Hi, we need a beginner's model for the toy range: a foam RC airplane that a ten-year-old can fly over a lawn on a calm day, and that a parent puts together from the box with one small screwdriver. It should look like a single-engined private plane, with a propeller on the nose, and roll off a smooth path on its own wheels. It'll nose into grass all the time, and ordinary bumps shouldn't end the afternoon. This is a cheap product, so every part and every minute on the bench has to earn its place. We plan on 100,000 a year. We have our own toolroom, moulding hall and hand-assembly benches, so tooling money is fine if it saves bench time. How you make things, and who supplies the rest, is up to you.

It has to work with what we already pack: the two-channel 2.4 GHz transmitter (throttle, and left/right) and the charging lead for one 3.7 V lithium cell, which ends in a BT2.0 socket. The cell comes out for charging without tools. Plan on 5 W in level flight and 12 minutes in the air per charge. If the signal drops, the cell runs low or a propeller is blocked, the power must cut by itself.

Built up, keep it under 420 mm span and 350 mm length, spinner included. Ready to fly it mustn't weigh more than 45 g, because it has to fly slowly and land softly. The retail box is only 60 mm deep inside, so it has to pack flat.

# The design

**What 45 g and 5 W allow**

1. **Load cases.** I size the structure at the limit of 45 g.
   - A 2 g turn puts 0.44 N on each half of the wing.
   - A nose-over on grass, taken at 3 g, puts 0.045 × 9.81 × 3 = 1.3 N across the nose. A landing at 3 g puts the same on the wheels.
   - The parent's screwdriver is harder on foam than flying is. A 1.7 mm screw tightened to 40 N·mm clamps with about 40 / (0.3 × 1.7) = 78 N.

**Steering without moving surfaces**

2. **Two motors, no servo.** Total power makes the airplane climb, and the difference between the motors turns it. One motor in the nose with a servo and a rudder is the usual alternative. It adds a servo, a linkage and a hinge to set on the bench, and it puts the motor where the grass hits first. With the motors 55.5 mm each side of the centre line, one at full thrust (estimated 14 g) and the other off give 0.14 N × 55.5 mm = 7.8 N·mm of turning moment.

3. **High wing, propellers just ahead of its leading edge.** The discs lie about 64 mm behind the foam nose, so the nose takes the knocks. Their tips pass nearly 15 mm from the body and, with the body level, 50 mm above the ground. On a low wing, with the shafts at belly height, the tips would clear the ground by 12 mm.

4. **Direct drive.** Each motor is a 7 × 16 mm coreless one with a 46 mm propeller pressed on its 1 mm shaft.
   - The propeller needs about 0.7 mN·m at 26,000 rpm, which is 1.9 W. The motor's peak is 1.5 mN·m.
   - Torque grows with the fifth power of diameter. A 55 mm propeller at that speed would need 0.7 × (55/46)⁵ = 1.7 mN·m, and so a gearbox.
   - The propellers are mirror images and turn opposite ways, so their torques cancel in straight flight.

5. **Motor holders.** At 0.9 A and 3.7 V a motor takes 3.3 W and turns 1.4 W into heat. Its ABS sleeve therefore has six vents, and elastic cement backs up the four ribs that grip the can. A slit toward the wing lets the leads in sideways with their plug already fitted. A foam ridge in that slit's V sets the thrust line.

**A thin foam wing that flies slowly**

6. **Wing.** The span is 380 mm. The chord is 64 mm out to 87 mm each side, then tapers to 45 mm, which gives 0.022 m².
   - At 40 g and 6 m/s the lift coefficient is 0.39 / (0.6 × 36 × 0.022) = 0.82, so the section is cambered.
   - In the 2 g turn the root sees 0.44 N × 71 mm = 31 N·mm. On a plain 64 × 4 mm section that is 0.18 MPa, close to what this foam stands in compression, so it is to be tested, and thickened if it creases.
   - Dihedral of 7.5° rights the airplane after a turn.

7. **Tail.** The tailplane spans 150 mm, with about 150 mm between its quarter chord and the wing's. Its tail volume is about 0.7, a usual value for a stable trainer. Hands-off flight isn't shown: test glides must set the tail's angle.

**Screws that don't crush foam**

8. **Plastic meets plastic.** The 60 mm box means a loose wing, fin, tailplane and landing gear. The wing has a tongue in front and one screw behind; two screws hold the tail. Under a bare screw head, 78 N would sink into the foam. So each of these screws runs through ABS bosses that meet end to end, and flanges hold the foam between them.

**Everything electrical behind one door**

9. **Cell on edge.** The 6 × 20 × 31.5 mm pouch stands upright with its plugs beside it, in a pocket 15.8 mm wide. That leaves about 9 mm of foam on each side of the pocket. Laid flat, cell, plugs and walls would need over 25 mm of a 35 mm body, and leave under 5 mm.

10. **One belly box.** A single ABS moulding holds the cell, receiver, switch opening, door hinge and landing gear. The door is a second moulding, in one piece with its sprung catch. The catch's barbs overlap their ledge by 0.6 mm, and the loop can close 1.3 mm before its legs meet.

11. **Landing gear.** One 0.8 mm spring wire carries both wheels on a 55 mm track. Its loop narrows by 3.5° a side toward the top and springs into a slot with pointed ends. It pulls out by hand, so a snag doesn't tear the foam. How firmly it grips is to be tested. A 3 g landing on one wheel bends the wire with 1.3 N × 22 mm = 29 N·mm, or 580 MPa; spring-hard 301 stands well over that.

12. **Nose propeller.** It is there for the looks and turns freely, with its steel pin, in a nylon bush. At 89 mm across it clears the ground by 10 mm with the body level. Its bush is 5 mm thick and reaches 24 mm into the foam to spread a nose-over.

**Wiring and cut-offs**

13. **Currents.** The motors draw 1.8 A together, 3.9 A at peak. The cell gives 6 A and the BT2.0 pair is rated 9 A. Each motor has its own 3 A plug, since the wing is packed loose. The sockets hang on slack leads, so they are mated outside the body and tucked into a well under the wing.

14. **Stopping.** The receiver reads each motor's current. Above 1.4 A for 0.3 s, between the running 0.9 A and the peak 1.95 A, it takes the propeller as blocked and stops both motors. It also stops them below 3.2 V or without signal.

**Making 100,000 a year**

- Fuselage, wing, tailplane and fin: steam-moulded polypropylene bead foam at 40 g/L, 2° draft on the body, trailing edges about 3 mm thick. Cutting sheet would save moulds, but costs bench time, and the wing's camber would have to be bent in. The moulds also leave an empty servo bay, a pushrod exit and a horn slot.
- Box, door, holders and screw fittings: injection-moulded ABS, mostly 1.2 mm walls.
- Propellers, wheels and caps: PP, which bends before it breaks. Nose bush: PA6, which runs well on steel.
- Gear wire: bent on a wire former. Nose pin: headed from wire. Receiver: an FR4 board, reflow soldered.
- Bought: motors, cell, switch, plugs, screws, hinge pin, antenna sleeve.

**Assembly**

1. Glue the wing anchor and tail plate into the fuselage from below.
2. Put the pin through the nose bush, press the propeller on, glue the bush in.
3. Solder the switch to the receiver, screw the receiver into the box, glue the box into the belly, then pin the door on.
4. Lay the leads through each holder's slit, press and cement the motor, press the propeller on, glue the holder under the wing. Glue the washer into the wing and the tail anchor into the fin.
5. Put wheels and caps on the wire.
6. The parent screws the tail on, plugs in the motors, fits the wing, pushes the gear in and loads the cell.

For service, the cell comes out through the door, and the wing with its motors comes off with one screw and two plugs.

**Check against the brief**

- Span under 420 mm: met, 380 mm.
- Length under 350 mm: met, 309 mm from spinner to fin.
- Box 60 mm deep: met; with the nose propeller turned level the fuselage is about 46 mm deep, antenna included, and the loose wing takes about 49 mm with its propellers upright.
- Mass up to 45 g: met on paper. The budget is 37 g, while the pieces as sized add up to about 40 g. It hangs on the foam: 0.28 L weighs 11 g at 40 g/L, but 42 g at 150 g/L, which would make the airplane too heavy and tail-heavy.
- 12 minutes at 5 W: to be tested. On paper 0.3 Ah × 3.7 V / 5 W = 13 minutes, but the cut-off at 3.2 V leaves some charge unused, and full power shortens it to 10. If it falls short, it needs a larger cell and bay.
- Charging lead: met by the BT2.0 plug on the cell's lead.
- Transmitter: open. The receiver works at 2.4 GHz, but must also speak your transmitter's protocol, which I need from you.
- Cell out without tools, one screwdriver: met, with three screws.
- Power cut-offs: provided for; to be tested with the firmware.
- Take-off from a path: to be tested. Estimated thrust is 28 g.
- Ordinary bumps: met on paper for a nose-over, and to be tested. The whole 1.3 N on the tip of one nose blade makes 1.3 × 44.5 = 58 N·mm, unless the blade gives way first. A bush 3.6 mm thick and 16 mm deep would press the foam round it with about 0.4 MPa, and this foam stands about half of that. At 5 mm thick and 24 mm deep, with a fuller foam tip round its mouth, the pressure is 6 × 58 / (5 × 24²) = 0.12 MPa, for about 0.4 g more with the longer pin. Before release the bush must stand repeated nose-overs. A full-speed dive onto hard ground can still loosen it. That stays open: if you count it as an ordinary bump, the bush must be longer.
- Balance: estimated 20 mm behind the leading edge, near the rear of the 16 to 22 mm that I allow. Any mass added at the tail is a risk. If the first samples balance behind 22 mm, the nose needs ballast.
- Looks of a single-engined private plane: met in part by the nose propeller, but the two working propellers show. Is that near enough for you? Hiding them would take a motor in the nose, with the servo and linkage that I left out, so all moulds wait for your answer.
- Low cost: not costed; parts and bench time must be priced before the moulds are cut.
- 100,000 a year: mould cavities, cycle times and bench places have still to be worked out.
- Flown by a ten-year-old on a calm day: not yet known. Beginners must try it, and the firmware's thrust difference be set to suit them.

design.py (build123d, millimetres) builds the pieces and their assembly, and ends with product, the parts list, where each made piece names the folder of its shop programs. Its other words: bodies: what moves as one, the first standing still; joins: how the copies of a body hold; joints: a tree, each at 0 in the pose drawn; after: joints that move first; holds_by: the pair that keeps a setting, or hand, or load; lifted: off the floor for this move; stops: copies that meet at the end of a range; rolls: how it runs on the floor; cables: drawn only; order: each copy with the way it comes from, and how far; show: about six seconds of the product at work; along: threaded on before the wire is fixed; limbs: a latch, tab or flap that bends as part of its piece; yearly: how many are made in a year; spec: the ratings, loads, sizes and flows of such a product; turn: leaves its place by turning; drives: what moves each axis; balances: it walks, flies, swims or balances; tolerances: datums, sizes and fits that matter, by piece. Part 1 of 2:

FILE: design.py
"""Foam airplane: two channels, steered by the difference in thrust of two wing motors.

The airframe is drawn in its own axes: x to its left, y aft from the foam nose, z up from the belly plate.
STANCE sets it down on its wheels and its tail.
"""
import functools
import math
from bisect import bisect
from itertools import accumulate

from build123d import *


def tan(degrees):
    return math.tan(math.radians(degrees))


SIDES = (1, -1)  # left, right
STAND, HANG = (Align.CENTER, Align.CENTER, Align.MIN), (Align.CENTER, Align.CENTER, Align.MAX)
WALL = 1.2  # of the ABS mouldings
DRAFT = 0.7
FOAM_DRAFT = 2
SHUT_OFF = 3  # where steel shuts on steel
GLUE = 0.1
STUB = 0.6  # room in the foam for what is left of a gate

# Fuselage: station, half width, belly, back, widest line, fullness above and below that line
HULL = [
    (0, 4.5, 15, 23.8, 19.5, 2.2, 2.2),
    (0.7, 8, 12.6, 25, 19.5, 2.3, 2.3),
    (2, 11, 10.5, 26.2, 19.5, 2.4, 2.5),
    (5, 12.7, 7, 27.3, 19.5, 2.6, 2.9),
    (10, 13.7, 4, 28.3, 19.5, 2.8, 3.4),
    (21, 15, 1, 29.5, 19.5, 3, 4.2),
    (38, 16.5, 0, 30.5, 19.5, 3.2, 5),
    (52, 17.4, 0, 31.3, 19.5, 3.3, 5),
    (55, 17.5, 0, 33.3, 19.5, 3.3, 5),
    (62, 17.7, 0, 38.5, 19.5, 3.8, 5),
    (69, 17.8, 0, 41, 19.5, 4.4, 5),
    (100, 17.6, 0, 40.5, 19.5, 4.6, 5),
    (122, 16.9, 0, 39, 19.5, 4.6, 5),
    (136, 16.3, 1.2, 37.5, 19.5, 4.4, 4.6),
    (168, 14.3, 5, 34.3, 20, 3.6, 4),
    (198, 12.2, 8.3, 32.5, 21, 3.3, 3.8),
    (226, 10, 11.7, 31.7, 22, 3.3, 3.6),
    (250, 8.1, 15, 31.3, 23, 3.3, 3.4),
    (267, 6.2, 17.7, 31, 24, 3.2, 3.2),
    (278, 4.8, 19.7, 30.5, 25, 3, 3),
    (280.3, 4.1, 20.7, 29.8, 25.3, 2.8, 2.8),
    (281, 2.8, 22.5, 28.5, 25.5, 2.5, 2.5),
]
HULL_SECTIONS = 64
PANEL_W, PANEL_Y, PANEL_DEPTH = 15, (4, 29), 0.3  # under the nose
PIP_D, PIP_X, PIP_Y = 1.2, 4.6, (11, 19, 26.5)  # pips left standing in that panel by steam holes
ROD_EXIT_AT, ROD_EXIT, ROD_EXIT_DEPTH = (-7.7, 191.5), (3, 26), 1  # unused way out for a pushrod
RING_Y, RING_D, RING_W, RING_DEPTH = 160.5, 20, 2, 0.6  # left by the bead filler
RECESS_W, RECESS_Y, RECESS_TOP = 8.8, (130, 146.5), 14  # unused servo bay
LOBE_AT, LOBE_R, LOBE_TOP = (-1.2, 136.3), 8, 4.5
CHANNEL_X = (-4, 2.7)
POCKET_W, POCKET_Y, POCKET_TOP = 15.8, (43.2, 123.8), 23.4  # takes the belly box
WELL_W, WELL_END, WELL_FLOOR = 22.6, 116, POCKET_TOP - 1  # under the wing, for the motor plugs

# Wing
SPAN = 380
ROOT_LE, ROOT_TE = 70, 134
KINK_X = 87
TIP_X, TIP_LE, TIP_TE = 183, 76.2, 121.3  # where the tip's rounding begins
CENTRE_X, CENTRE_STEP = 17, 1.5
SEAT_Z = 37.5
INCIDENCE = 3
DIHEDRAL = 7.5
SOLE = 0.3  # the flat seat lies this far under the aerofoil's ends
CENTRE_RAISED, TIP_CAMBER = 0.6, 0.7
# Aerofoil: share of the chord, height of its middle line, thickness. Trailing edges of all foam are 3 thick
AEROFOIL = [(0, 1.6, 3.2), (0.08, 2.45, 3.8), (0.2, 3.45, 4.2), (0.38, 4.05, 4.2), (0.6, 3.75, 3.8), (0.8, 2.85, 3.5), (1, 1.5, 3.05)]
# Rounding of a tip: out from its start, leading edge back, trailing edge forward, share of the thickness
TIP_ROUND = [(0, 0, 0, 1), (2, 0.4, 0.25, 1), (4, 1.4, 0.55, 1), (5.5, 2.9, 0.95, 0.97), (6.5, 4.8, 1.6, 0.8), (7, 7, 2.6, 0.5)]
FLAP_SHARE, FLAP_END, FLAP_GROOVE = 0.8, 172, (0.9, 0.35)  # moulded lines of flaps and ailerons
TONGUE_W, TONGUE_L, TONGUE_T, TONGUE_TOP = 16, 9, 4.5, 33.7  # as wide as a core from the belly can make its slot
KEEL_L = 8  # root of the tongue
TONGUE_PLAY = 0.15
LEAD_Y, LEAD_WAY = 85.6, (2.6, 1.7)  # the motor leads run along this station, through a groove in the sole
# Marks of the mould's steam vents, under the wing: places along the span, and shares of the chord
STEAM_D, STEAM_DEPTH, STEAM_X, STEAM_SHARES = 4, 0.15, (26, 42, 77, 98, 120, 140, 161, 179), (0.2, 0.53, 0.8)
FAIRING_Y = 86.5
FAIRING = [(7.2, 5.4, 10.4), (3, 5.2, 10), (0, 4.9, 9.3), (-2.5, 4.1, 7.6), (-4, 2.9, 5), (-4.7, 1.4, 2.3)]  # above the shaft, half width, length

# Tail
TAIL_SPAN = 150
TAIL_Z, TAIL_T = 23, 4.2
NOTCH_Y = (226, 259)
TAIL_ROOT = (226.2, 274.6)  # leading and trailing edge
TAIL_TIP_X, TAIL_TIP = 68, (231.8, 270.6)
TAIL_FOIL = [(0, 1.85, 3.1), (0.1, 1.9, 3.6), (0.3, 1.98, 3.96), (0.5, 2, 4), (0.7, 2, 4), (0.85, 1.85, 3.6), (1, 1.7, 3.05)]
ELEVATOR_CUT = [(7.5, NOTCH_Y[1] - 0.2), (6.7, 266.7), (8.5, 266.7), (13.5, 276)]  # round the tail cone
TRIM_Y, TRIM_W, TRIM_DEPTH = 260, 3.4, 0.45  # hinge line of the trim tabs
TRIM_X, TRIM_HOLE_W = 59.5, 2.4
TRIM_LINE = (0.8, 0.3)  # its fine continuation to the tips
HORN_AT, HORN_SLOT, HORN_SEAT = (-17.4, 266.5), (1.2, 4), (7, 8)  # unused
TAIL_SCREWS = (233, 251)
BEAD_X, BEAD_R, BEAD_HIGH = 5, 0.9, 0.4  # two beads that the fin's deck flattens, so that the tailplane can't rock
DECK_Y, DECK_Z = (NOTCH_Y[0] + GLUE, NOTCH_Y[1] - 2 * GLUE), TAIL_Z + TAIL_T
FIN_FOOT, FIN_ROOT = 31.3, 1  # the root runs on this far down, into the deck
# Fin: height, leading edge, trailing edge, thickness
FIN = [(FIN_FOOT, 235, 284.3, 4.6), (50, 250.5, 289.9, 4.1), (72, 270, 296.5, 3.4)]
FIN_CAP = [FIN[-1], (74.5, 272.3, 297.2, 3.35), (76.3, 274.3, 297.5, 3.3), (77.5, 276.5, 296.7, 2.8), (78, 279, 294.8, 1.7)]
FIN_FOIL = [(0, 0), (0.1, 0.6), (0.3, 1), (0.5, 0.95), (0.7, 0.7), (0.85, 0.38), (1, 0)]  # share of the chord, and of the swell over the edges
FIN_EDGE = 3.05
DORSAL = [(204, 32.3), (238, 38), (250, 48)]  # crest of the fillet ahead of the fin
DORSAL_T, DORSAL_FOOT = 3.2, 28.8

# Screws and what they clamp but for the heads and the tail plate's face
SCREW_D, SCREW_L, SHORT_SCREW_L, SCREW_HEAD = 1.7, 10, 5, (3.2, 1.4)
PILOT_D, CLEAR_D, BOSS_D, HEAD_WAY = 1.3, 2, 4.4, 3.9
STRAP = (6.4, 26)  # tail anchor
TAIL_PLATE_W, TAIL_PLATE_Y, TAIL_PLATE_Z, TAIL_PLATE_SLOPE = 7.4, (225, 258), 11.8, 8  # let into the belly; the height of its front end
TAIL_HEAD_Z, CUP_D = 17.6, 6.2
WING_SCREW_Y, WING_HEAD_Z = 126, 39.2
WASHER_D = 6.6
ANCHOR_Z, ANCHOR_SEAT, ANCHOR_BOSS = 34.3, 26, 4.2  # the top of its boss, and the foam that its flange bears on
ANCHOR_BAR_W, ANCHOR_BAR_Y, ANCHOR_END = 14, (118.5, 123.8), 132.5  # a T: the bar lies over the belly box, the stem in the channel
ANCHOR_PLAY = 0.15

# Motors: coreless 7 x 16
MOTOR_X, MOTOR_Y, MOTOR_Z = 55.5, 67.7, 38
MOTOR_D, MOTOR_L, MOTOR_NOSE = 7, 16, 2.5
SHAFT_D, SHAFT_OUT = 1, 5
HOLDER_D, HOLDER_BORE, HOLDER_LIP, LIP_D = 9.8, (7.32, 7.04), WALL, 4.2  # the bore at its mouth and at the lip
CRUSH_RIBS, CRUSH = 4, 0.07  # ribs by which the can springs the slit sleeve open
SLIT_W, SLIT_MOUTH, SLIT_UP = 1.2, 3.6, 4.2  # lets the leads in sideways; from that height it opens to a V
MOTOR_PROUD = 0.8
HOLDER_L = MOTOR_L - MOTOR_PROUD + HOLDER_LIP
FOOT_W, FOOT_T, FOOT_UP, FOOT_BACK, SADDLE_W = 14, 1.4, 5.4, 2.5, 6
VENTS, VENT_PITCH, VENT_W, VENT_L = 6, 45, 1.5, 5.5

# Propellers: radius, chord as seen from the front, rise over that chord
BLADE = [(1.2, 2, 1.3), (3, 2.8, 1.5), (6, 4.6, 1.9), (10, 6.4, 2.1), (14, 7.4, 2.1), (18, 7.2, 1.75), (20.5, 6, 1.3), (22.2, 4, 0.8), (23, 1.6, 0.3)]
BLADE_T, BLADE_EDGE = 0.95, 0.2  # at the crest and at the trailing edge; no thinner blade fills in PP
# Their aerofoil: share of the chord, and the back and the face as shares of the thickness
BLADE_FOIL = [(0.04, 0.38, -0.2), (0.15, 0.69, -0.22), (0.38, 0.8, -0.2), (0.65, 0.74, -0.19), (0.85, 0.48, -0.18)]
BLADE_TIP = (0.85, 0.55)  # share of the thickness at the last two radii
HUB_D, HUB_L, HUB_BORE, HUB_GRIP, HUB_Y = 4, 3.6, 0.95, 2.8, 65.4
BLADE_UP = 1.5
NOSE_BLADE = [(3.1, 3, 1.8), (6, 5, 2.3), (10, 8.2, 3.1), (16, 10.6, 3.5), (23, 9.8, 2.7), (31, 7.8, 1.6), (39, 5.6, 0.8), (44.5, 4.2, 0.4)]
NOSE_BLADE_T, NOSE_BLADE_TIP, NOSE_BLADE_UP = 1.3, (0.85, 0.7), 3.7
NOSE_Z = HULL[0][4]
SPINNER_D, SPINNER_L, SPINNER_Y, COLLAR_D, COLLAR_L = 8, 8.8, -2.5, 3.4, 1.4
PIN_D, PIN_HEAD, PIN_GRIP, PIN_BORE = 1.5, (2.6, 0.6), 5.5, 1.48  # knurled where the spinner grips it
BUSH_D, BUSH_OUT, BUSH_IN, BUSH_BORE = 5, 1.7, 24, 1.62  # the bore at its waist
BUSH_BARBS, BUSH_BARB_D, BUSH_BARB_L = (5, 9, 13), 5.7, 2.2  # they bite into the foam at these stations
PIN_PLAY = 0.2
PIN_L = BUSH_IN + PIN_PLAY - SPINNER_Y + PIN_GRIP

# Belly box and door
PLATE_W, PLATE_Y, PLATE_T, PLATE_R = 18.4, (38, 125), WALL, 2.5
BAY_W, BAY_Y, BAY_TOP = 12, (48.2, 85.2), 22.1
RIM_W, RIM_Y = 15.2, (43.4, 87)
DOOR_W, DOOR_END, DOOR_R, DOOR_PLAY = 13.1, 85.6, 2.5, 0.2
DOOR_T, STOP_HIGH = 1.7, 1.9  # the door, and the bar that it opens against
HINGE_Y, HINGE_Z, KNUCKLE_R, HINGE_D, HINGE_L = 46.3, -0.5, 1.7, 1, 18
HINGE_PRESS, HINGE_PLAY = 0.01, 0.2  # in the lugs, in the door
HINGE_KNURL, KNURL_RIDGES, KNURL_HIGH = 1.3, 10, 0.04  # bites into one lug
HINGE_WINDOW = (5.5, 7.7)  # the pin shows between these
SLOT_L, SLOT_W, SLOT_X, SLOT_Y = 10.5, 2, 2.85, (55.9, 76.5)
CATCH_W, CATCH_BACK, CATCH_HIGH, CATCH_NECK, CATCH_T = 8, 89.4, 10.6, 3.9, 1.4
CATCH_TRAVEL = 1.3  # then its legs meet, before it is overbent
BARB_OUT, BARB_Z = 0.8, 3.1
TAB_W, TAB_END = 5.2, 92.3
DIP_END, DIP_DEPTH = 93.3, 1.6
LEDGE_Y = CATCH_BACK + DOOR_PLAY
SWITCH_Y, SWITCH_SLOT = 98, (5.6, 2.8)
LAMP_AT, LAMP_D = (-5.3, 102.3), 2
ANTENNA_Y, ANTENNA_HOLE, ANTENNA_D = 120.4, 1.8, 1.4
SLEEVE_BOSS, SLEEVE_D, SLEEVE_L = 4.2, 1.9, 2  # a soft sleeve grips the antenna inside the plate

# Landing gear
GEAR_D, GEAR_R, GEAR_PRELOAD = 0.8, 1.6, 3
GEAR_Y, GEAR_TOP, GEAR_HALF = 42, 9, 5.3
GEAR_LEAN = 3.5  # the loop narrows from the slot's mouth up, so that its springy legs bear there and its stiff top stays clear
AXLE_Y, AXLE_Z, AXLE_X = 44, -28, (24.4, 33.5)
GEAR_SLOT, GEAR_RIB_X, GEAR_RIB_GAP = (11.5, 2), 1.9, 1
TRACK = 55
WHEEL_D, RIM, WHEEL_HUB, WHEEL_BORE, WHEEL_DISC = 15, (1.1, 1.3), (3, 4.2), 1, 4.6
SPOKES, SPOKE, SPOKE_LINE = 4, 0.9, [(1.8, 0), (3.3, 0.8), (5, 0.2), (6.8, -0.5)]
CAP_X, CAP_D, CAP_L, CAP_FLANGE, CAP_BORE = 29.9, 2.4, 4.8, (2.9, 0.8), 0.75

# Receiver, cell and plugs
BOARD_W, BOARD_V, BOARD_T, BOARD_R = 15, (-16.5, 14.5), 0.8, 1
BOARD_Y, BOARD_Z = 108.5, 5.8  # its origin, and the face toward the belly
PEGS, PEG_D, PEG_HOLE, POST_D = [(0, -14.6), (5.7, 12.7)], 1.2, 1.4, 2.4  # in the board's axes
BOARD_SCREWS, BOARD_BOSS = [(5.2, -14.2), (-5.2, -14.2), (-5.2, 12.2)], 3.7  # the switch lies inside their triangle
SUPPLY_PADS, SUPPLY_HOLE = [(-5.9, -10.5), (-5.9, -8)], 0.8  # plus, minus
ANTENNA_PAD_HOLE = 0.8
MOTOR_PAD_U, MOTOR_PAD_V, MOTOR_PAD_HOLE = (1.8, 3.6), -6.5, 0.6  # plus and minus, on each side
INLINE, INLINE_PLUG, INLINE_GRIP, INLINE_PITCH = (4.5, 6, 8), (3.3, 4.8, 4.5), 2.2, 2  # in-line pair of 2 mm pitch, for a motor
INLINE_AT = (9, 101, WELL_FLOOR + INLINE[1] / 2)  # its mouth, on the well's ledge
PLUG_GRIP = 0.04
SWITCH, SWITCH_PITCH, SWITCH_HOLE = (8.5, 3.7, 3.5), 2.5, 0.9
LEVER, LEVER_TRAVEL = (2, 1.5, 3), 2
CELL, CELL_BOARD = (6, 31.5, 20), 4.5  # pouch 602030, on edge
CELL_AT = (-2.5, 64.5, 11.65)
BT, BT_PLUG, BT_GRIP, BT_PITCH = (3.1, 6.4, 7), (2.1, 5, 4), 3.5, 3  # BT2.0 pair, for the cell
BT_AT = (4.15, 68, 4.6)  # its mouth, beside the cell and just inside the door
RIB_T = 1.5
DIVIDER_X, DIVIDER_Y, DIVIDER_FOOT = 1.75, (57, 76), 1.8  # the wall between the cell and its plugs
STOP_Y, RAMP_TOP, RAMP_FOOT = 80.7, 20.2, 12.2  # the cell's stop, and the heights between which it slopes aft as a lead-in
NEST_X, NEST_PLAY = 4.9, 0.3
LEAD_D, SUPPLY_D = 0.8, 1  # 28 and 24 AWG, thin wall


# ---------------------------------------------------------------- shared forms

def span(ends):
    return ends[1] - ends[0]


def middle(ends):
    return (ends[0] + ends[1]) / 2


def plan(width, ends, z=0, radius=0, x=0):
    """A level rectangle between two stations."""
    with BuildSketch(mode=Mode.PRIVATE) as outline:
        Rectangle(width, span(ends))
        if radius:
            fillet(outline.vertices(), radius)
    return Pos(x, middle(ends), z) * outline.sketch


def prism(outline, height, taper=0):
    """A level outline drawn up, or down if the height is negative."""
    return extrude(outline, abs(height), dir=(0, 0, math.copysign(1, height)), taper=taper, mode=Mode.PRIVATE)


def side_view(points, width):
    """An outline of (y, z) points, carried across the airplane."""
    outline = Face(Wire.make_polygon([(-width / 2, y, z) for y, z in points]))
    return Solid.extrude(outline, (width, 0, 0))


def faired(rows, count):
    """Rows at even steps along the outline, on curves that pass through the given ones and never overshoot them."""
    steps = [math.hypot(b[0] - a[0], 1.5 * max(abs(v - u) for u, v in zip(a[1:4], b[1:4]))) for a, b in zip(rows, rows[1:])]
    rates = [[(v - u) / h for u, v in zip(a, b)] for a, b, h in zip(rows, rows[1:], steps)]
    slopes = [rates[0], *([2 * p * q / (p + q) if p * q > 0 else 0 for p, q in zip(a, b)] for a, b in zip(rates, rates[1:])), rates[-1]]
    starts, out = [0, *accumulate(steps)], []
    for i in range(count):
        run = i * starts[-1] / (count - 1)
        k = min(bisect(starts, run), len(steps)) - 1
        t, h = (run - starts[k]) / steps[k], steps[k]
        out.append([(1 + 2 * t) * (1 - t) ** 2 * a + t * (1 - t) ** 2 * h * p + t * t * (3 - 2 * t) * b + t * t * (t - 1) * h * q
                    for a, b, p, q in zip(rows[k], rows[k + 1], slopes[k], slopes[k + 1])])
    return out


def hull_section(y, half, belly, back, widest, above, below):
    """Two rounded arches that meet at the widest line, and lean in from it by the draft."""
    arches = []
    for high, power in ((back - widest, above), (belly - widest, below)):
        lean = tan(FOAM_DRAFT) * abs(high)
        turns = [k * math.pi / 400 for k in range(401)]
        rises = [math.sin(t) ** (2 / power) if 0 < k < 400 else 0 for k, t in enumerate(turns)]
        fine = [Vector((half - lean * r) * math.copysign(abs(math.cos(t)) ** (2 / power), math.cos(t)), y, widest + high * r) for t, r in zip(turns, rises)]
        run = [0, *accumulate((b - a).length for a, b in zip(fine, fine[1:]))]
        spots = [(bisect(run, s := run[-1] * k / 12) - 1, s) for k in range(1, 12)]
        points = [fine[0], *(fine[i] + (fine[i + 1] - fine[i]) * ((s - run[i]) / (run[i + 1] - run[i])) for i, s in spots), fine[-1]]
        ways = [Vector(-lean, 0, way * high).normalized() * (run[-1] / 12) for way in (1, -1)]
        arches.append(Edge.make_spline(points, ways, parameters=list(range(13)), scale=False))
    return Wire(arches)


@functools.cache
def hull():
    """The skin from which the fuselage, the tailplane's root and the fin's deck are cut."""
    return Solid.make_loft([hull_section(*row) for row in faired(HULL, HULL_SECTIONS)])


def seat_z(y):
    return SEAT_Z - (y - ROOT_LE) * tan(INCIDENCE)


def foil(table, x, le, te, base, slope=0):
    """The middle line of an aerofoil at x as (point, thickness), between the centres of its two round edges."""
    first, last = le + table[0][2] / 2, te - table[-1][2] / 2
    return [(Vector(x, y := first + share * (last - first), base + high - (y - le) * tan(slope)), thick) for share, high, thick in table]


def foil_skins(line, across=(1, 0, 0)):
    """Points of the upper and the lower skin, square to the middle line, and the line's direction at each."""
    points = [p for p, _ in line]
    ways = [(b - a).normalized() for a, b in zip(points[:1] + points, points[1:] + points[-1:])]
    offsets = [Vector(across).cross(w) * thick / 2 for w, (_, thick) in zip(ways, line)]
    return [p + o for p, o in zip(points, offsets)], [p - o for p, o in zip(points, offsets)], ways


def foil_section(line, across=(1, 0, 0)):
    """Two skins, closed by a half round at each edge."""
    top, bottom, ways = foil_skins(line, across)
    chord, shares = (line[-1][0] - line[0][0]).length, [(p.Y - line[0][0].Y) / (line[-1][0].Y - line[0][0].Y) for p, _ in line]
    upper, lower = (Edge.make_spline(skin, [ways[0] * chord, ways[-1] * chord], parameters=[round(s, 6) for s in shares], scale=False) for skin in (top, bottom))
    nose, tail = (line[k][0] + ways[k] * out * line[k][1] / 2 for k, out in ((0, -1), (-1, 1)))
    return Wire([upper, Edge.make_three_point_arc(top[-1], tail, bottom[-1]), lower, Edge.make_three_point_arc(bottom[0], nose, top[0])])


def wing_rise(x):
    return max(abs(x) - CENTRE_X - CENTRE_STEP, 0) * tan(DIHEDRAL)


def wing_foil(x, le=ROOT_LE, te=ROOT_TE, raised=0, camber=1, thin=1):
    edge = AEROFOIL[0][1]
    table = [(share, edge + camber * (high - edge) + raised / 2, thin * thick + raised) for share, high, thick in AEROFOIL]
    return foil(table, x, le, te, seat_z(le) + SOLE + wing_rise(x), INCIDENCE)


def wing_foils(side):
    """Sections of one half from the middle out: those of the straight panels, and those of the tip."""
    panels = [wing_foil(side * CENTRE_X, raised=CENTRE_RAISED), wing_foil(side * (CENTRE_X + CENTRE_STEP)), wing_foil(side * KINK_X)]
    tip = [wing_foil(side * (TIP_X + out), TIP_LE + back, TIP_TE - ahead, camber=TIP_CAMBER, thin=thin) for out, back, ahead, thin in TIP_ROUND]
    return panels + tip[:1], tip


def tail_foils(side):
    tip = [foil([(share, high, thin * thick) for share, high, thick in TAIL_FOIL], side * (TAIL_TIP_X + out), TAIL_TIP[0] + back, TAIL_TIP[1] - ahead, TAIL_Z)
           for out, back, ahead, thin in TIP_ROUND]
    return [foil(TAIL_FOIL, side * 5, *TAIL_ROOT, TAIL_Z), tip[0]], tip


def lifting_surface(foils):
    """Straight panels from tip to tip, and the two rounded tips."""
    (left, left_tip), (right, right_tip) = foils(1), foils(-1)
    return [Solid.make_loft([foil_section(f) for f in right[::-1] + left], ruled=True),
            *(Solid.make_loft([foil_section(f) for f in tip]) for tip in (left_tip, right_tip))]


def nacelle(side):
    """Place of a motor's front face: its shaft points forward, and its holder's foot leans with the wing."""
    return Pos(side * MOTOR_X, MOTOR_Y, MOTOR_Z) * Rot(0, -side * DIHEDRAL, 0) * Rot(90, 0, 0)


def tongue_slot():
    """A core from the belly, which ends under the windscreen where the wing's tongue lies, and shuts on the well's core behind it."""
    width, (front, back), lean = TONGUE_W + 2 * TONGUE_PLAY, (ROOT_LE - TONGUE_L - 2 * TONGUE_PLAY, ROOT_LE + 0.5), TONGUE_TOP * tan(1)
    ends = [plan(width + 2 * lean, (front - lean, back + TONGUE_TOP * tan(SHUT_OFF))), plan(width, (front, back), TONGUE_TOP)]
    return Solid.make_loft([end.face().outer_wire() for end in ends], ruled=True)


def keel_block(points):
    """An outline of (y, z) points, as wide as the tongue at its top face, with sides that lean out above it."""
    section = [(side * (TONGUE_W / 2 + up * tan(SHUT_OFF)), 0, TONGUE_TOP + up) for side, up in ((1, -6), (1, 12), (-1, 12), (-1, -6))]
    return side_view(points, 2 * TONGUE_W) & Solid.extrude(Face(Wire.make_polygon(section)), (0, ROOT_TE, 0))


def tail_plate_z(y):
    return TAIL_PLATE_Z + (y - TAIL_PLATE_Y[0]) * tan(TAIL_PLATE_SLOPE)


def tail_plate_slab(low, high, grow=0):
    """The tail plate's outline, between two heights over its sloping face."""
    front, back = TAIL_PLATE_Y[0] - grow, TAIL_PLATE_Y[1] + grow
    slab = side_view([(y, tail_plate_z(y) + up) for y, up in ((front - 1, low), (back + 1, low), (back + 1, high), (front - 1, high))], 2 * TAIL_PLATE_W)
    return slab & prism(plan(TAIL_PLATE_W + 2 * grow, (front, back), 0, 1 + grow), TAIL_Z)


def anchor_flange(grow=0):
    """The two bars of the wing anchor's flange, at the height of its seat."""
    inset = ANCHOR_PLAY + ANCHOR_SEAT * tan(DRAFT) - grow
    return [plan(ANCHOR_BAR_W + 2 * grow, (ANCHOR_BAR_Y[0] - grow, ANCHOR_BAR_Y[1] + grow), ANCHOR_SEAT),
            plan(span(CHANNEL_X) - 2 * inset, (middle(ANCHOR_BAR_Y), ANCHOR_END + grow), ANCHOR_SEAT, x=middle(CHANNEL_X))]


# ---------------------------------------------------------------- foam

def belly_pockets():
    """What the lower half of the mould leaves in the fuselage."""
    socket = (GEAR_Y - 2.5, GEAR_Y + 8)
    pockets = [prism(plan(PLATE_W + 2 * GLUE, (PLATE_Y[0] - GLUE, PLATE_Y[1] + GLUE), PLATE_T, PLATE_R), -3),
               prism(plan(POCKET_W, POCKET_Y, 0.5), POCKET_TOP - 0.5, 1.2),
               prism(plan(POCKET_W - 1.2, socket, 0.5), GEAR_TOP + 1.2, 1.2),
               prism(plan(RECESS_W, RECESS_Y, -0.5), RECESS_TOP, FOAM_DRAFT),
               *(prism(bar, -ANCHOR_SEAT, -DRAFT) for bar in anchor_flange(ANCHOR_PLAY)),
               tail_plate_slab(-3, WALL, GLUE)]
    with BuildPart(mode=Mode.PRIVATE) as lobe:
        with Locations((*LOBE_AT, -0.5)):
            Cone(LOBE_R, LOBE_R - 0.3, LOBE_TOP, align=STAND)
        split(bisect_by=Plane.YZ.offset(-2), keep=Keep.BOTTOM)
    with BuildPart(mode=Mode.PRIVATE) as holes:
        with Locations(*[(0, y, TAIL_HEAD_Z + WALL + GLUE) for y in TAIL_SCREWS]):
            Cone(CUP_D / 2 + 2 * GLUE, CUP_D / 2 + GLUE / 2, 8, align=HANG)
            Cone(BOSS_D / 2 + GLUE, BOSS_D / 2, TAIL_Z - TAIL_HEAD_Z - WALL, align=STAND)
        with Locations((0, WING_SCREW_Y, ANCHOR_SEAT)):
            Cone(ANCHOR_BOSS / 2 + GLUE / 2, ANCHOR_BOSS / 2 - GLUE / 2, ANCHOR_Z - ANCHOR_SEAT - GLUE, align=STAND)
    return pockets + [lobe.part, *holes.solids()]


def top_pockets():
    """What the upper half leaves: the well, room for the wing washer's sleeve, and the notch for the tail."""
    with BuildPart(mode=Mode.PRIVATE) as sleeve_room:
        with Locations((0, WING_SCREW_Y, ANCHOR_Z - GLUE)):
            Cylinder(BOSS_D / 2 + 2 * GLUE, 2, align=STAND)
    return [prism(plan(WELL_W + 1.2, (ROOT_LE - 0.05, WELL_END), 44), WELL_FLOOR - 44, 1.2), sleeve_room.part,
            side_view([(NOTCH_Y[0] - 0.3, 34), (NOTCH_Y[0], TAIL_Z), (NOTCH_Y[1], TAIL_Z), (NOTCH_Y[1] + 0.3, 34)], 30)]


def strap_seat(z):
    """Outline of the pocket for the tail anchor."""
    with BuildSketch(mode=Mode.PRIVATE) as outline:
        SlotOverall(STRAP[1] + 2 * STUB, STRAP[0] + 2 * GLUE, rotation=90)
    return Pos(0, middle(TAIL_SCREWS), z) * outline.sketch


def nose_socket():
    """Seat of the nose bush, and room behind it for the pin's head."""
    with BuildPart(mode=Mode.PRIVATE) as socket:
        with BuildSketch(Plane.XY.offset(NOSE_Z)):
            end = BUSH_IN + PIN_PLAY + PIN_HEAD[1] + 1.2
            mouth, floor = (BUSH_D / 2 + GLUE / 2 - y * tan(DRAFT) for y in (-1, end))
            Polygon((0, -1), (mouth, -1), (floor, end), (0, end), align=None)
        revolve(axis=Axis((0, 0, NOSE_Z), (0, 1, 0)))
    return socket.part


def belly_marks():
    """The shallow panel with its pips, the groove and the ring, which follow the skin."""
    with BuildPart(mode=Mode.PRIVATE) as panel:
        extrude(plan(PANEL_W, PANEL_Y, -1, 1), NOSE_Z)
        with Locations(*[(side * PIP_X, y, 0) for side in SIDES for y in PIP_Y]):
            Hole(PIP_D / 2)
        add(Pos(0, 0, PANEL_DEPTH) * hull(), mode=Mode.SUBTRACT)
    with BuildPart(mode=Mode.PRIVATE) as groove:
        with BuildSketch(Plane((*ROD_EXIT_AT, 0))):
            Ellipse(ROD_EXIT[1] / 2, ROD_EXIT[0] / 2, rotation=88)
        extrude(amount=NOSE_Z)
        add(Pos(0, 0, ROD_EXIT_DEPTH) * hull(), mode=Mode.SUBTRACT)
    with BuildPart(mode=Mode.PRIVATE) as ring:
        with Locations((0, RING_Y, 5)):
            Cylinder(RING_D / 2, 10)
            Cylinder(RING_D / 2 - RING_W, 10, mode=Mode.SUBTRACT)
        add(Pos(0, 0, RING_DEPTH) * hull(), mode=Mode.SUBTRACT)
    return [panel.part, groove.part, ring.part]


@functools.cache
def make_fuselage():
    with BuildPart() as fuselage:
        add(hull())
        add(belly_marks(), mode=Mode.SUBTRACT)
        seat = [(ROOT_LE - 0.3, 46), (ROOT_LE, SEAT_Z), (ROOT_TE + 0.2, seat_z(ROOT_TE + 0.2)), (ROOT_TE + 1.5, 46)]
        add(side_view(seat, 40), mode=Mode.SUBTRACT)
        for pocket in belly_pockets() + top_pockets():
            add(pocket, mode=Mode.SUBTRACT)
        add(tongue_slot(), mode=Mode.SUBTRACT)
        add(nose_socket(), mode=Mode.SUBTRACT)
        extrude(plan(DORSAL_T + 2 * GLUE, (DORSAL[0][0] - GLUE, NOTCH_Y[0] + 1), DORSAL_FOOT), 5, mode=Mode.SUBTRACT)
    return fuselage.part


def flap_lines(side):
    """Shallow round grooves on top of one half: along the flap and the aileron, and across at the aileron's outer end."""
    root, kink, tip = (foil_skins(line)[0] for line in wing_foils(side)[0][1:])
    k = [row[0] for row in AEROFOIL].index(FLAP_SHARE)
    end = [a + (b - a) * (FLAP_END - KINK_X) / (TIP_X - KINK_X) for a, b in zip(kink, tip)]
    radius, depth = FLAP_GROOVE
    lift, aside, aft = Vector(0, 0, radius - depth), Vector(side * 0.8, 0, 0.08), (end[-1] - end[k]) * 0.2
    runs = [(root[k] + aside, kink[k] - aside), (kink[k] + aside, end[k] - aside * 1.5), (end[k], end[-1] + aft)]
    return [Solid.make_cylinder(radius, (b - a).length, Plane(a + lift, z_dir=b - a)) for a, b in runs]


def steam_marks():
    """Shallow round marks that follow the wing's underside."""
    spots = []
    for x in STEAM_X:
        out = max(x - KINK_X, 0) / (TIP_X - KINK_X)
        le, te = ROOT_LE + out * (TIP_LE - ROOT_LE), ROOT_TE + out * (TIP_TE - ROOT_TE)
        spots += [(side * x, le + share * (te - le)) for side in SIDES for share in STEAM_SHARES]
    with BuildPart(mode=Mode.PRIVATE) as marks:
        for x, y in spots:
            with Locations((x, y, seat_z(y) + wing_rise(x) + AEROFOIL[2][1])):
                Cylinder(STEAM_D / 2, 6, align=HANG)
        add(Pos(0, 0, STEAM_DEPTH) * lifting_surface(wing_foils)[0], mode=Mode.SUBTRACT)
    return marks.part


def holder_key():
    """A ridge of foam in the V of a holder's slit, which sets the thrust line."""
    with BuildPart(mode=Mode.PRIVATE) as key:
        with Locations((0, SLIT_UP, -HOLDER_L)):
            Box(SADDLE_W, 2 * (FOOT_UP - SLIT_UP), HOLDER_L - FOOT_BACK - 1, align=(Align.CENTER, Align.MIN, Align.MIN))
        add(holder_slit(), mode=Mode.INTERSECT)
    return key.part


@functools.cache
def make_wing():
    with BuildPart() as wing:
        add(lifting_surface(wing_foils))
        add(steam_marks(), mode=Mode.SUBTRACT)
        camber = [(p.Y, p.Z) for p, _ in wing_foil(0)]
        add(side_view(camber + [(y, seat_z(y)) for y in (ROOT_TE - 2, ROOT_LE + 2)], 2 * CENTRE_X - 1))  # flat sole
        with Locations((0, LEAD_Y, seat_z(LEAD_Y))):
            Box(2 * CENTRE_X + 1, LEAD_WAY[0], 2 * LEAD_WAY[1] - 0.3, mode=Mode.SUBTRACT)
        for side in SIDES:
            add(flap_lines(side), mode=Mode.SUBTRACT)
            with BuildPart() as fairing:
                for up, half, length in FAIRING:
                    with BuildSketch(Plane((side * MOTOR_X, FAIRING_Y, MOTOR_Z + up))):
                        Ellipse(length, half, rotation=-90)
                loft()
                split(bisect_by=Plane((0, FAIRING_Y, MOTOR_Z + FOOT_UP), z_dir=(0, 1, tan(FOAM_DRAFT))))
            with Locations(nacelle(side) * Pos(0, FOOT_UP, -MOTOR_PROUD - HOLDER_L - GLUE)):  # flat seat of the holder's foot
                Box(FOOT_W + 2 * STUB, 3, HOLDER_L, align=(Align.CENTER, Align.MAX, Align.MIN), mode=Mode.SUBTRACT)
            add(nacelle(side) * Pos(0, 0, -MOTOR_PROUD) * holder_key())
        tip, foot, top = ROOT_LE - TONGUE_L, TONGUE_TOP - TONGUE_T, SEAT_Z + SOLE + 2
        add(keel_block([(tip, TONGUE_TOP), (tip + 0.5, foot), (ROOT_LE + KEEL_L, foot), (ROOT_LE + KEEL_L + 2, top), (ROOT_LE + 0.5, top), (ROOT_LE + 0.2, TONGUE_TOP)]))
        with Locations((0, WING_SCREW_Y, WING_HEAD_Z - WALL)):
            Cylinder(WASHER_D / 2 + STUB, 4, align=STAND, mode=Mode.SUBTRACT)
            Cylinder(BOSS_D / 2 + GLUE, 10, mode=Mode.SUBTRACT)
    return wing.part


def in_notch(z, height):
    """The part of the skin that fills the fuselage's notch between two heights."""
    return hull() & prism(plan(30, DECK_Y, z), height)


def trim_groove(z, way, half):
    """A shallow V along the hinge line, cut into the face at z."""
    return side_view([(TRIM_Y - TRIM_W, z - way * TRIM_DEPTH), (TRIM_Y, z + way * TRIM_DEPTH), (TRIM_Y + TRIM_W, z - way * TRIM_DEPTH)], 2 * half)


@functools.cache
def make_tailplane():
    with BuildPart() as tailplane:
        add(lifting_surface(tail_foils))
        add(trim_groove(TAIL_Z + TAIL_FOIL[4][2], -1, TAIL_SPAN), mode=Mode.SUBTRACT)
        add(trim_groove(TAIL_Z, 1, TRIM_X), mode=Mode.SUBTRACT)
        for side in SIDES:
            line = (TRIM_Y - TRIM_W / 2, TRIM_Y - TRIM_W / 2 + TRIM_LINE[0])
            extrude(plan(TAIL_SPAN / 2 - TRIM_X, line, TAIL_Z + TRIM_LINE[1], x=side * (TAIL_SPAN / 2 + TRIM_X) / 2), -1, mode=Mode.SUBTRACT)
        add(in_notch(TAIL_Z + 1.2, TAIL_T - 1.2))
        with Locations(*[(side * BEAD_X, middle(TAIL_SCREWS), DECK_Z + BEAD_HIGH - BEAD_R) for side in SIDES]):
            Cylinder(BEAD_R, STRAP[1], rotation=(90, 0, 0))
        with BuildSketch(Plane.XY.offset(TAIL_Z - 1)):
            Polygon(*ELEVATOR_CUT, *[(-x, y) for x, y in ELEVATOR_CUT[::-1]], align=None)
            with Locations(*[(side * TRIM_X, TRIM_Y) for side in SIDES]):
                Rectangle(TRIM_HOLE_W, TRIM_W + 0.2)
            with Locations(HORN_AT):
                Rectangle(*HORN_SLOT)
            with Locations(*[(0, y) for y in TAIL_SCREWS]):
                Circle(BOSS_D / 2 + GLUE)
        extrude(amount=TAIL_T + 2, mode=Mode.SUBTRACT)
        with BuildSketch(Plane.XY.offset(TAIL_Z - 1)):  # seat for a horn, and the ends of the tabs
            with Locations(HORN_AT):
                Rectangle(*HORN_SEAT)
            with Locations(*[(side * TRIM_X, TRIM_Y + 7) for side in SIDES]):
                Rectangle(TRIM_HOLE_W - 0.4, 12)
        extrude(amount=1.3, mode=Mode.SUBTRACT)
    return tailplane.part


def fin_section(z, le, te, thick):
    edge = min(FIN_EDGE, thick - 0.1)
    line = foil([(share, 0, edge + swell * (thick - edge)) for share, swell in FIN_FOIL], 0, le, te, z)
    return foil_section(line, (0, 0, 1))


def fin_root():
    """Joins the fin to its deck over its whole thickness, where the deck falls away under the foot."""
    return prism(Face(fin_section(*FIN[0])), -FIN_ROOT) & prism(plan(30, DECK_Y, DECK_Z), FIN_FOOT)


@functools.cache
def make_fin():
    with BuildPart() as fin:
        add(Solid.make_loft([fin_section(*row) for row in FIN]))
        add(Solid.make_loft([fin_section(*row) for row in FIN_CAP]))
        with BuildPart() as dorsal:
            with BuildSketch(Plane.YZ):
                with BuildLine():
                    Spline(*DORSAL, tangents=[(1, 0.13), (1, 1.2)])
                    Polyline(DORSAL[-1], (NOTCH_Y[1] - 2, DORSAL[-1][1]), (NOTCH_Y[1] - 2, DORSAL_FOOT), (DORSAL[0][0], DORSAL_FOOT), DORSAL[0])
                make_face()
            extrude(amount=DORSAL_T / 2, both=True)
            fillet(dorsal.edges().filter_by(GeomType.BSPLINE), 1.2)
        add(in_notch(DECK_Z, 6))
        add(fin_root())
        extrude(strap_seat(DECK_Z), WALL, mode=Mode.SUBTRACT)
    return fin.part


# ---------------------------------------------------------------- what the screws hold

def post(diameter, height):
    """A drafted boss from the present place, up or down."""
    tip = diameter / 2 - abs(height) * tan(DRAFT)
    radii, align = ((diameter / 2, tip), Align.MIN) if height > 0 else ((tip, diameter / 2), Align.MAX)
    return Cone(*radii, abs(height), align=(Align.CENTER, Align.CENTER, align))


def make_tail_plate():
    """Let into the belly: the screws' heads bear in its two cups, and draw it up against the fuselage's foam."""
    with BuildPart() as plate:
        add(tail_plate_slab(0, WALL))
        for y in TAIL_SCREWS:
            with BuildPart() as cup:
                with Locations((0, y, TAIL_PLATE_Z)):
                    post(CUP_D + 2 * GLUE, TAIL_HEAD_Z + WALL - TAIL_PLATE_Z)
                add(tail_plate_slab(-6, WALL / 2), mode=Mode.SUBTRACT)
            with Locations((0, y, TAIL_HEAD_Z + WALL)):
                post(BOSS_D, TAIL_Z - TAIL_HEAD_Z - WALL)
        add(tail_screw_ways(), mode=Mode.SUBTRACT)
    return plate.part


def tail_screw_ways():
    with BuildPart(mode=Mode.PRIVATE) as ways:
        with Locations(*[(0, y, TAIL_HEAD_Z) for y in TAIL_SCREWS]):
            Cone(HEAD_WAY / 2 + GLUE, HEAD_WAY / 2, 8, align=HANG)
            Cylinder(CLEAR_D / 2, TAIL_Z - TAIL_HEAD_Z, align=STAND)
    return ways.part


def make_tail_anchor():
    """Glued under the fin; it lies on the tailplane, and its bosses pass through that and take the screws."""
    with BuildPart() as anchor:
        with BuildSketch():
            SlotOverall(STRAP[1], STRAP[0], rotation=90)
        extrude(amount=WALL)
        with GridLocations(0, span(TAIL_SCREWS), 1, 2):
            post(BOSS_D, -TAIL_T)
            Hole(PILOT_D / 2)
        chamfer([face.inner_wires()[0].edge() for face in anchor.faces().group_by(Axis.Z)[0]], 0.3)
    return anchor.part


def anchor_relief():
    """The pilot hole widens beyond the screw's tip."""
    return Solid.make_cylinder(CLEAR_D / 2, 3, Plane((0, WING_SCREW_Y, ANCHOR_SEAT - WALL)))


def make_wing_anchor():
    """Goes in from the belly, so that the wing's screw draws its flange up against the foam."""
    with BuildPart() as anchor:
        for bar in anchor_flange():
            extrude(bar, -WALL)
        with Locations((0, WING_SCREW_Y, ANCHOR_SEAT)):
            post(ANCHOR_BOSS, ANCHOR_Z - ANCHOR_SEAT)
            Hole(PILOT_D / 2)
        add(anchor_relief(), mode=Mode.SUBTRACT)
        chamfer(anchor.faces().sort_by(Axis.Z)[-1].inner_wires()[0].edges(), 0.3)
    return anchor.part


def make_wing_washer():
    with BuildPart() as washer:
        Cylinder(WASHER_D / 2, WALL, align=HANG)
        post(BOSS_D, ANCHOR_Z - WING_HEAD_Z)
        Hole(CLEAR_D / 2)
    return washer.part


def tapping_screw(length):
    across, high = SCREW_HEAD
    with BuildPart() as screw:
        with BuildSketch(Plane.XZ):
            with BuildLine():
                Polyline((0, high), (0, -length), (0.15, -length), (SCREW_D / 2, 0.8 * SCREW_D - length), (SCREW_D / 2, 0), (across / 2, 0), (across / 2, 0.7))
                RadiusArc((across / 2, 0.7), (0.9, high), -0.8)
                Line((0.9, high), (0, high))
            make_face()
        revolve(axis=Axis.Z)
        with Locations((0, 0, high)):  # cross recess
            Box(1.8, 0.45, 1.6, mode=Mode.SUBTRACT)
            Box(0.45, 1.8, 1.6, mode=Mode.SUBTRACT)
    return screw.part


def make_screw():
    return tapping_screw(SCREW_L)


def make_board_screw():
    return tapping_screw(SHORT_SCREW_L)


# ---------------------------------------------------------------- drives

def holder_vents():
    """Cooling slots: ribs of the mould that come in from the rear and shut on the core."""
    with BuildPart(mode=Mode.PRIVATE) as vents:
        with BuildSketch(Plane.XY.offset(-HOLDER_L)):
            with PolarLocations(HOLDER_D / 2 - 0.1, VENTS, -90 - VENT_PITCH * (VENTS - 1) / 2, VENT_PITCH * VENTS):
                Rectangle(3.3, VENT_W)
        extrude(amount=VENT_L, taper=SHUT_OFF)
    return vents.part


def holder_bore():
    """The drafted seat of the 7 mm can; ribs grip it along its length, and the cement lies between them."""
    depth, (mouth, seat) = HOLDER_L - HOLDER_LIP, HOLDER_BORE
    with BuildPart(mode=Mode.PRIVATE) as bore:
        Cone(seat / 2, mouth / 2, depth, align=HANG)
        with BuildSketch(Plane.XY.offset(-0.8)):
            with PolarLocations(MOTOR_D / 2 - CRUSH, CRUSH_RIBS, 180 / CRUSH_RIBS):
                Polygon((0, 0), (0.5, -0.3), (0.5, 0.3), align=None)
        extrude(amount=-depth, mode=Mode.SUBTRACT)
    return bore.part


def holder_slit():
    """A blade of the bore's core, along the side that faces the wing: a motor goes in with its plug already on its leads."""
    flank = (SLIT_MOUTH - SLIT_W) / 2 / (FOOT_UP - SLIT_UP)

    def section(z, grow, top):
        half = [(SLIT_W / 2 + grow, 0), (SLIT_W / 2 + grow, SLIT_UP), (SLIT_W / 2 + grow + flank * (top - SLIT_UP), top)]
        return Wire.make_polygon([(x, y, z) for x, y in half] + [(-x, y, z) for x, y in half[::-1]])
    top = FOOT_UP + 0.5
    return Solid.make_loft([section(-HOLDER_L, 0, top), section(0, HOLDER_L * tan(DRAFT), top + HOLDER_L * tan(SHUT_OFF))], ruled=True)


def make_motor_holder():
    with BuildPart() as holder:
        with Locations((0, 0, -FOOT_BACK)):
            post(HOLDER_D, FOOT_BACK)
            post(HOLDER_D, FOOT_BACK - HOLDER_L)
        with BuildSketch(Plane.XY.offset(-FOOT_BACK)) as foot:
            with Locations((0, FOOT_UP)):
                Rectangle(FOOT_W, FOOT_T, align=(Align.CENTER, Align.MAX))
                Rectangle(SADDLE_W, FOOT_UP - 3, align=(Align.CENTER, Align.MAX))
        extrude(amount=HOLDER_L - FOOT_BACK, dir=(0, 0, -1), taper=0.55)
        add(holder_bore(), mode=Mode.SUBTRACT)
        Hole(LIP_D / 2)
        chamfer(holder.faces().sort_by(Axis.Z)[-1].edges(), 0.25)
        add([holder_vents(), holder_slit()], mode=Mode.SUBTRACT)
    return holder.part


def motor_can():
    with BuildPart() as can:
        Cylinder(MOTOR_D / 2, MOTOR_L, align=HANG)
        fillet(can.edges().group_by(Axis.Z)[-1], 0.4)
        with Locations((0, 0, 0.2)):
            Cylinder(MOTOR_NOSE / 2, 0.6)
        with Locations((0, 0, -MOTOR_L)):
            Cylinder(MOTOR_D / 2 - 0.5, 0.8, mode=Mode.SUBTRACT)  # the rear cap lies inside the rim
        with PolarLocations(MOTOR_D * 0.3, 3, 90):
            Hole(0.35, 0.6)
        with Locations((0, 0, 0.5)):
            Hole(SHAFT_D / 2 + 0.03, MOTOR_L - 1.5)
    return can.part


def motor_shaft():
    with BuildPart() as shaft:
        with Locations((0, 0, SHAFT_OUT)):
            Cylinder(SHAFT_D / 2, SHAFT_OUT + MOTOR_L - 3, align=HANG)
        chamfer(shaft.edges().group_by(Axis.Z)[-1], 0.1)
    return shaft.part

def make_left_motor_can():
    return motor_can()


def make_right_motor_can():
    return motor_can()


def make_left_motor_shaft():
    return motor_shaft()


def make_right_motor_shaft():
    return motor_shaft()


def blade(rows, crest, tip, up, hand):
    """A twisted blade along +x: a round nose, a flat face, and an arched back that runs out to a thin edge. With hand 1 it leads at +y."""
    sections = []
    for (radius, chord, rise), share in zip(rows, [1] * (len(rows) - len(tip)) + list(tip)):
        lead, trail = (Vector(radius, way * hand * chord / 2, up + way * rise / 2) for way in SIDES)
        high, thick = Vector(0, 0, math.hypot(1, rise / chord)), share * crest
        back, face = ([lead + (trail - lead) * row[0] + high * thick * row[k] for row in BLADE_FOIL] + [trail + high * way * BLADE_EDGE / 2]
                      for k, way in ((1, 1), (2, -1)))
        steps = [0, *(math.sqrt(row[0]) for row in BLADE_FOIL), 1]
        skins = [Edge.make_spline([lead, *skin], [high * thick * nose, (skin[-1] - skin[-2]) / (1 - steps[-2])], parameters=steps, scale=False)
                 for skin, nose in ((back, 1.8), (face, -1.2))]
        sections.append(Wire([skins[0], Edge.make_line(back[-1], face[-1]), skins[1]]))
    return Solid.make_loft(sections)


def propeller(hand):
    with BuildPart() as rotor:
        Cylinder(HUB_D / 2, HUB_L, align=STAND)
        fillet(rotor.edges().group_by(Axis.Z)[-1], 0.9)
        with PolarLocations(0, 2):
            add(blade(BLADE, BLADE_T, BLADE_TIP, BLADE_UP, hand))
        Hole(HUB_BORE / 2, HUB_GRIP)  # press fit on the 1 mm shaft
        chamfer(rotor.faces().sort_by(Axis.Z)[0].inner_wires()[0].edges(), 0.3)
    return rotor.part


def make_right_propeller():
    """Turns clockwise, seen from behind."""
    return propeller(1)


def make_left_propeller():
    return propeller(-1)


def make_nose_propeller():
    radius = SPINNER_D / 2
    with BuildPart() as rotor:
        with BuildSketch(Plane.XZ):
            with BuildLine():
                Polyline((0, SPINNER_L), (0, 0), (COLLAR_D / 2, 0), (COLLAR_D / 2 + 0.05, COLLAR_L), (radius, COLLAR_L), (radius, SPINNER_L - radius + 0.4))
                RadiusArc((radius, SPINNER_L - radius + 0.4), (0.6, SPINNER_L), 0.3 - radius)
                Line((0.6, SPINNER_L), (0, SPINNER_L))
            make_face()
        revolve(axis=Axis.Z)
        with PolarLocations(0, 2):
            add(blade(NOSE_BLADE, NOSE_BLADE_T, NOSE_BLADE_TIP, NOSE_BLADE_UP, 1))
        with BuildSketch(Plane.XZ):  # the spinner is cored out from behind
            inner, outer = COLLAR_D / 2 + 0.05, radius - 1.1
            Polygon((inner, COLLAR_L), (outer, COLLAR_L), (outer - 0.05, PIN_GRIP - 0.3), (inner + 0.05, PIN_GRIP - 0.3), align=None)
        revolve(axis=Axis.Z, mode=Mode.SUBTRACT)
        Hole(PIN_BORE / 2, PIN_GRIP)
        chamfer(rotor.faces().sort_by(Axis.Z)[0].inner_wires()[0].edges(), 0.3)
    return rotor.part


def bush_bore(way, reach):
    """One half of the bush's bore, which widens from its waist toward that end."""
    waist = Plane((0, 0, (BUSH_OUT - BUSH_IN) / 2), z_dir=(0, 0, way))
    return Solid.make_cone(BUSH_BORE / 2, BUSH_BORE / 2 + reach * tan(0.55), reach, waist)


def make_nose_bush():
    with BuildPart() as bush:
        post(BUSH_D, BUSH_OUT)
        post(BUSH_D, -BUSH_IN)
        with Locations(*[(0, 0, -y) for y in BUSH_BARBS]):
            Cone(BUSH_D / 2 - 0.3, BUSH_BARB_D / 2, BUSH_BARB_L, align=HANG)
        add([bush_bore(way, BUSH_IN) for way in SIDES], mode=Mode.SUBTRACT)
    return bush.part


def pin_profile():
    """Radius and height, from the point to the top of the head."""
    radius, (across, high) = PIN_D / 2, PIN_HEAD
    return [(0, PIN_L), (radius - 0.2, PIN_L), (radius, PIN_L - 0.35), (radius, 0), (across / 2, 0), (across / 2, 0.2 - high), (across / 2 - 0.2, -high), (0, -high)]


def make_nose_pin():
    with BuildPart() as pin:
        with BuildSketch(Plane.XZ):
            Polygon(*pin_profile(), align=None)
        revolve(axis=Axis.Z)
    return pin.part


# ---------------------------------------------------------------- belly box

def bay(grow):
    """The battery bay, open at the back: its room, or grown by the wall its outside."""
    top = BAY_TOP + grow
    lean = top * tan(DRAFT)
    ends = [plan(BAY_W + 2 * grow, (BAY_Y[0] - grow, BAY_Y[1])),
            plan(BAY_W + 2 * grow - 2 * lean, (BAY_Y[0] - grow + lean, BAY_Y[1] - top * tan(SHUT_OFF)), top)]
    return Solid.make_loft([end.face().outer_wire() for end in ends], ruled=True)


def gear_slot(grow=0):
    """A slot with pointed ends, in which the two legs of the wire nest."""
    length, width = GEAR_SLOT[0] / 2, GEAR_SLOT[1] / 2
    if grow:
        return prism(plan(2 * (length + grow), (GEAR_Y - width - grow, GEAR_Y + width + grow), 0, 1), GEAR_TOP + GEAR_D / 2 + grow, DRAFT)
    corners = [(length, 0), (length - width, width), (width - length, width), (-length, 0), (width - length, -width), (length - width, -width)]
    return prism(Face(Wire.make_polygon([(x, GEAR_Y + y, 0) for x, y in corners])), GEAR_TOP + GEAR_D / 2, 0.55)


def catch_room():
    """The opening for the door's loop, and the dip round its finger tab."""
    width = CATCH_W + 2 * DOOR_PLAY
    with BuildPart(mode=Mode.PRIVATE) as room:
        extrude(plan(width, (BAY_Y[1] - 3, DIP_END), 0, 2.2), DIP_DEPTH)
        extrude(plan(width, (BAY_Y[1] - 1, LEDGE_Y)), DIP_DEPTH + WALL)
    return room.part


def hinge_bar(ends, radius=KNUCKLE_R):
    """A round bar on the door's hinge line, between two values of x."""
    return Solid.make_cylinder(radius, span(ends), Plane((ends[0], HINGE_Y, HINGE_Z), z_dir=(1, 0, 0)))


def hinge_windows():
    return [prism(plan(span(HINGE_WINDOW), (HINGE_Y - 2, HINGE_Y + 2), HINGE_Z, x=side * middle(HINGE_WINDOW)), -2) for side in SIDES]


def on_board(u, v):
    """The receiver lies face down: its u runs to the airplane's right."""
    return -u, BOARD_Y + v


def cell_ramp():
    """The rib behind the cell: a cell that is started too far aft slides down its slope into the seat."""
    aft = BAY_Y[1] - RAMP_FOOT * tan(SHUT_OFF)
    profile = side_view([(STOP_Y - 0.05, BAY_TOP), (STOP_Y, RAMP_TOP), (aft - 0.6, RAMP_FOOT), (aft + 1, RAMP_FOOT), (aft + 1, BAY_TOP)], BAY_W)
    return profile & prism(plan(RIB_T, (STOP_Y - 1, aft + 1), BAY_TOP, x=CELL_AT[0]), RAMP_FOOT - BAY_TOP, 0.55) & bay(0)


@functools.cache
def make_belly_box():
    with BuildPart() as box:
        extrude(plan(PLATE_W, PLATE_Y, 0, PLATE_R), PLATE_T)
        with Locations(*[(*on_board(*spot), PLATE_T) for spot in PEGS]):  # posts and bosses of the receiver
            post(POST_D, BOARD_Z - PLATE_T)
        with Locations(*[(*on_board(*spot), PLATE_T) for spot in BOARD_SCREWS]):
            post(BOARD_BOSS, BOARD_Z - PLATE_T)
        extrude(plan(RIM_W, RIM_Y, PLATE_T, 1), WALL)
        extrude(plan(CATCH_W + 2 * (DOOR_PLAY + WALL), (BAY_Y[1] + 0.2, DIP_END + WALL), PLATE_T, 1), DIP_DEPTH + WALL - PLATE_T)
        add([bay(WALL), gear_slot(WALL)])
        add(hinge_bar((-PLATE_W / 2, PLATE_W / 2)))
        extrude(plan(PLATE_W, (HINGE_Y - KNUCKLE_R, HINGE_Y + KNUCKLE_R), HINGE_Z), -HINGE_Z)
        rebate = DOOR_W + 2 * DOOR_PLAY
        extrude(plan(rebate, (HINGE_Y - KNUCKLE_R - DOOR_PLAY, BAY_Y[0] + 5), -3), PLATE_T + 3, mode=Mode.SUBTRACT)
        extrude(plan(rebate, (BAY_Y[0], DOOR_END + DOOR_PLAY), 0, DOOR_R + DOOR_PLAY), PLATE_T, mode=Mode.SUBTRACT)
        stop = HINGE_Y - KNUCKLE_R - DOOR_PLAY  # the open door rests on this bar
        extrude(plan(GEAR_SLOT[0], (stop - WALL, stop)), -STOP_HIGH)
        for room in (bay(0), gear_slot(), catch_room(), *hinge_windows(), hinge_bar((-PLATE_W, PLATE_W), (HINGE_D - HINGE_PRESS) / 2)):
            add(room, mode=Mode.SUBTRACT)
        for x in (GEAR_RIB_X, -GEAR_RIB_X):  # ribs that keep the wire upright
            for way in SIDES:
                ends = sorted((GEAR_Y + way * GEAR_RIB_GAP * 0.41, GEAR_Y + way * (GEAR_SLOT[1] + WALL) / 2))
                add(prism(plan(RIB_T, ends, GEAR_TOP + GEAR_D / 2, x=x), -GEAR_TOP, 0.55))
        wall = BAY_W / 2 + 0.3
        add(cell_ramp())
        add(prism(plan(RIB_T, DIVIDER_Y, BAY_TOP, x=DIVIDER_X), DIVIDER_FOOT - BAY_TOP, 0.55))
        front, back, clear = BT_AT[1] - BT[2], BT_AT[1] + BT_GRIP, NEST_PLAY + RIB_T / 2 - 0.15
        ribs = [(y, NEST_X, wall, BAY_TOP - BT_AT[2] + 1) for y in (front - clear, back + clear)]  # nest of the battery plugs
        ribs += [(middle((front, back)), NEST_X, wall, BAY_TOP - BT_AT[2] - BT[1] / 2 - NEST_PLAY)]
        for y, left, right, depth in ribs:
            add(prism(plan(right - left, (y - RIB_T / 2, y + RIB_T / 2), BAY_TOP, x=(left + right) / 2), -depth, 0.55))
        with BuildSketch():
            with Locations((0, SWITCH_Y)):
                RectangleRounded(*SWITCH_SLOT, 0.7)
            with Locations(LAMP_AT):
                Circle(LAMP_D / 2)
            with Locations((0, ANTENNA_Y)):
                Circle(ANTENNA_HOLE / 2)
        extrude(amount=PLATE_T, mode=Mode.SUBTRACT)
        with Locations((0, ANTENNA_Y, PLATE_T)):
            post(SLEEVE_BOSS, SLEEVE_L)
            Hole(ANTENNA_HOLE / 2)
        with Locations(*[(*on_board(*spot), BOARD_Z) for spot in BOARD_SCREWS]):
            CounterSinkHole(PILOT_D / 2, PILOT_D / 2 + 0.25, SHORT_SCREW_L - BOARD_T + 0.6, 90)
        with Locations(*[(*on_board(*spot), BOARD_Z) for spot in PEGS]):
            Cone(PEG_D / 2 + 0.05, PEG_D / 2 - 0.1, 2 * BOARD_T, align=STAND)
    return box.part


CATCH_FRONT = DOOR_END - CATCH_T
NECK_Y = (CATCH_FRONT + 0.1, CATCH_FRONT + 0.1 + CATCH_NECK)


def catch_loop(inset, width):
    """The door's spring loop, or inset by its thickness the room inside it; its rear leg leans forward, so that it swings past the ledge."""
    front, back = NECK_Y[0] + inset, NECK_Y[1] - inset
    heel = [(DOOR_END + CATCH_TRAVEL, 0)] if inset else [(CATCH_BACK, 0), (CATCH_BACK, BARB_Z)]
    with BuildPart(mode=Mode.PRIVATE) as loop:
        with BuildSketch(Plane.YZ):
            with BuildLine():
                Polyline((front, CATCH_HIGH), (CATCH_FRONT + inset, 0), *heel, (back, CATCH_HIGH))
                ThreePointArc((back, CATCH_HIGH), (middle(NECK_Y), CATCH_HIGH + (back - front) / 2 - 0.1), (front, CATCH_HIGH))
            make_face()
        extrude(amount=width / 2, both=True)
    return loop.part


def catch_taper():
    """The loop narrows toward its top."""
    return prism(plan(CATCH_W, (CATCH_FRONT - 1, TAB_END)), CATCH_HIGH + 3, SHUT_OFF)
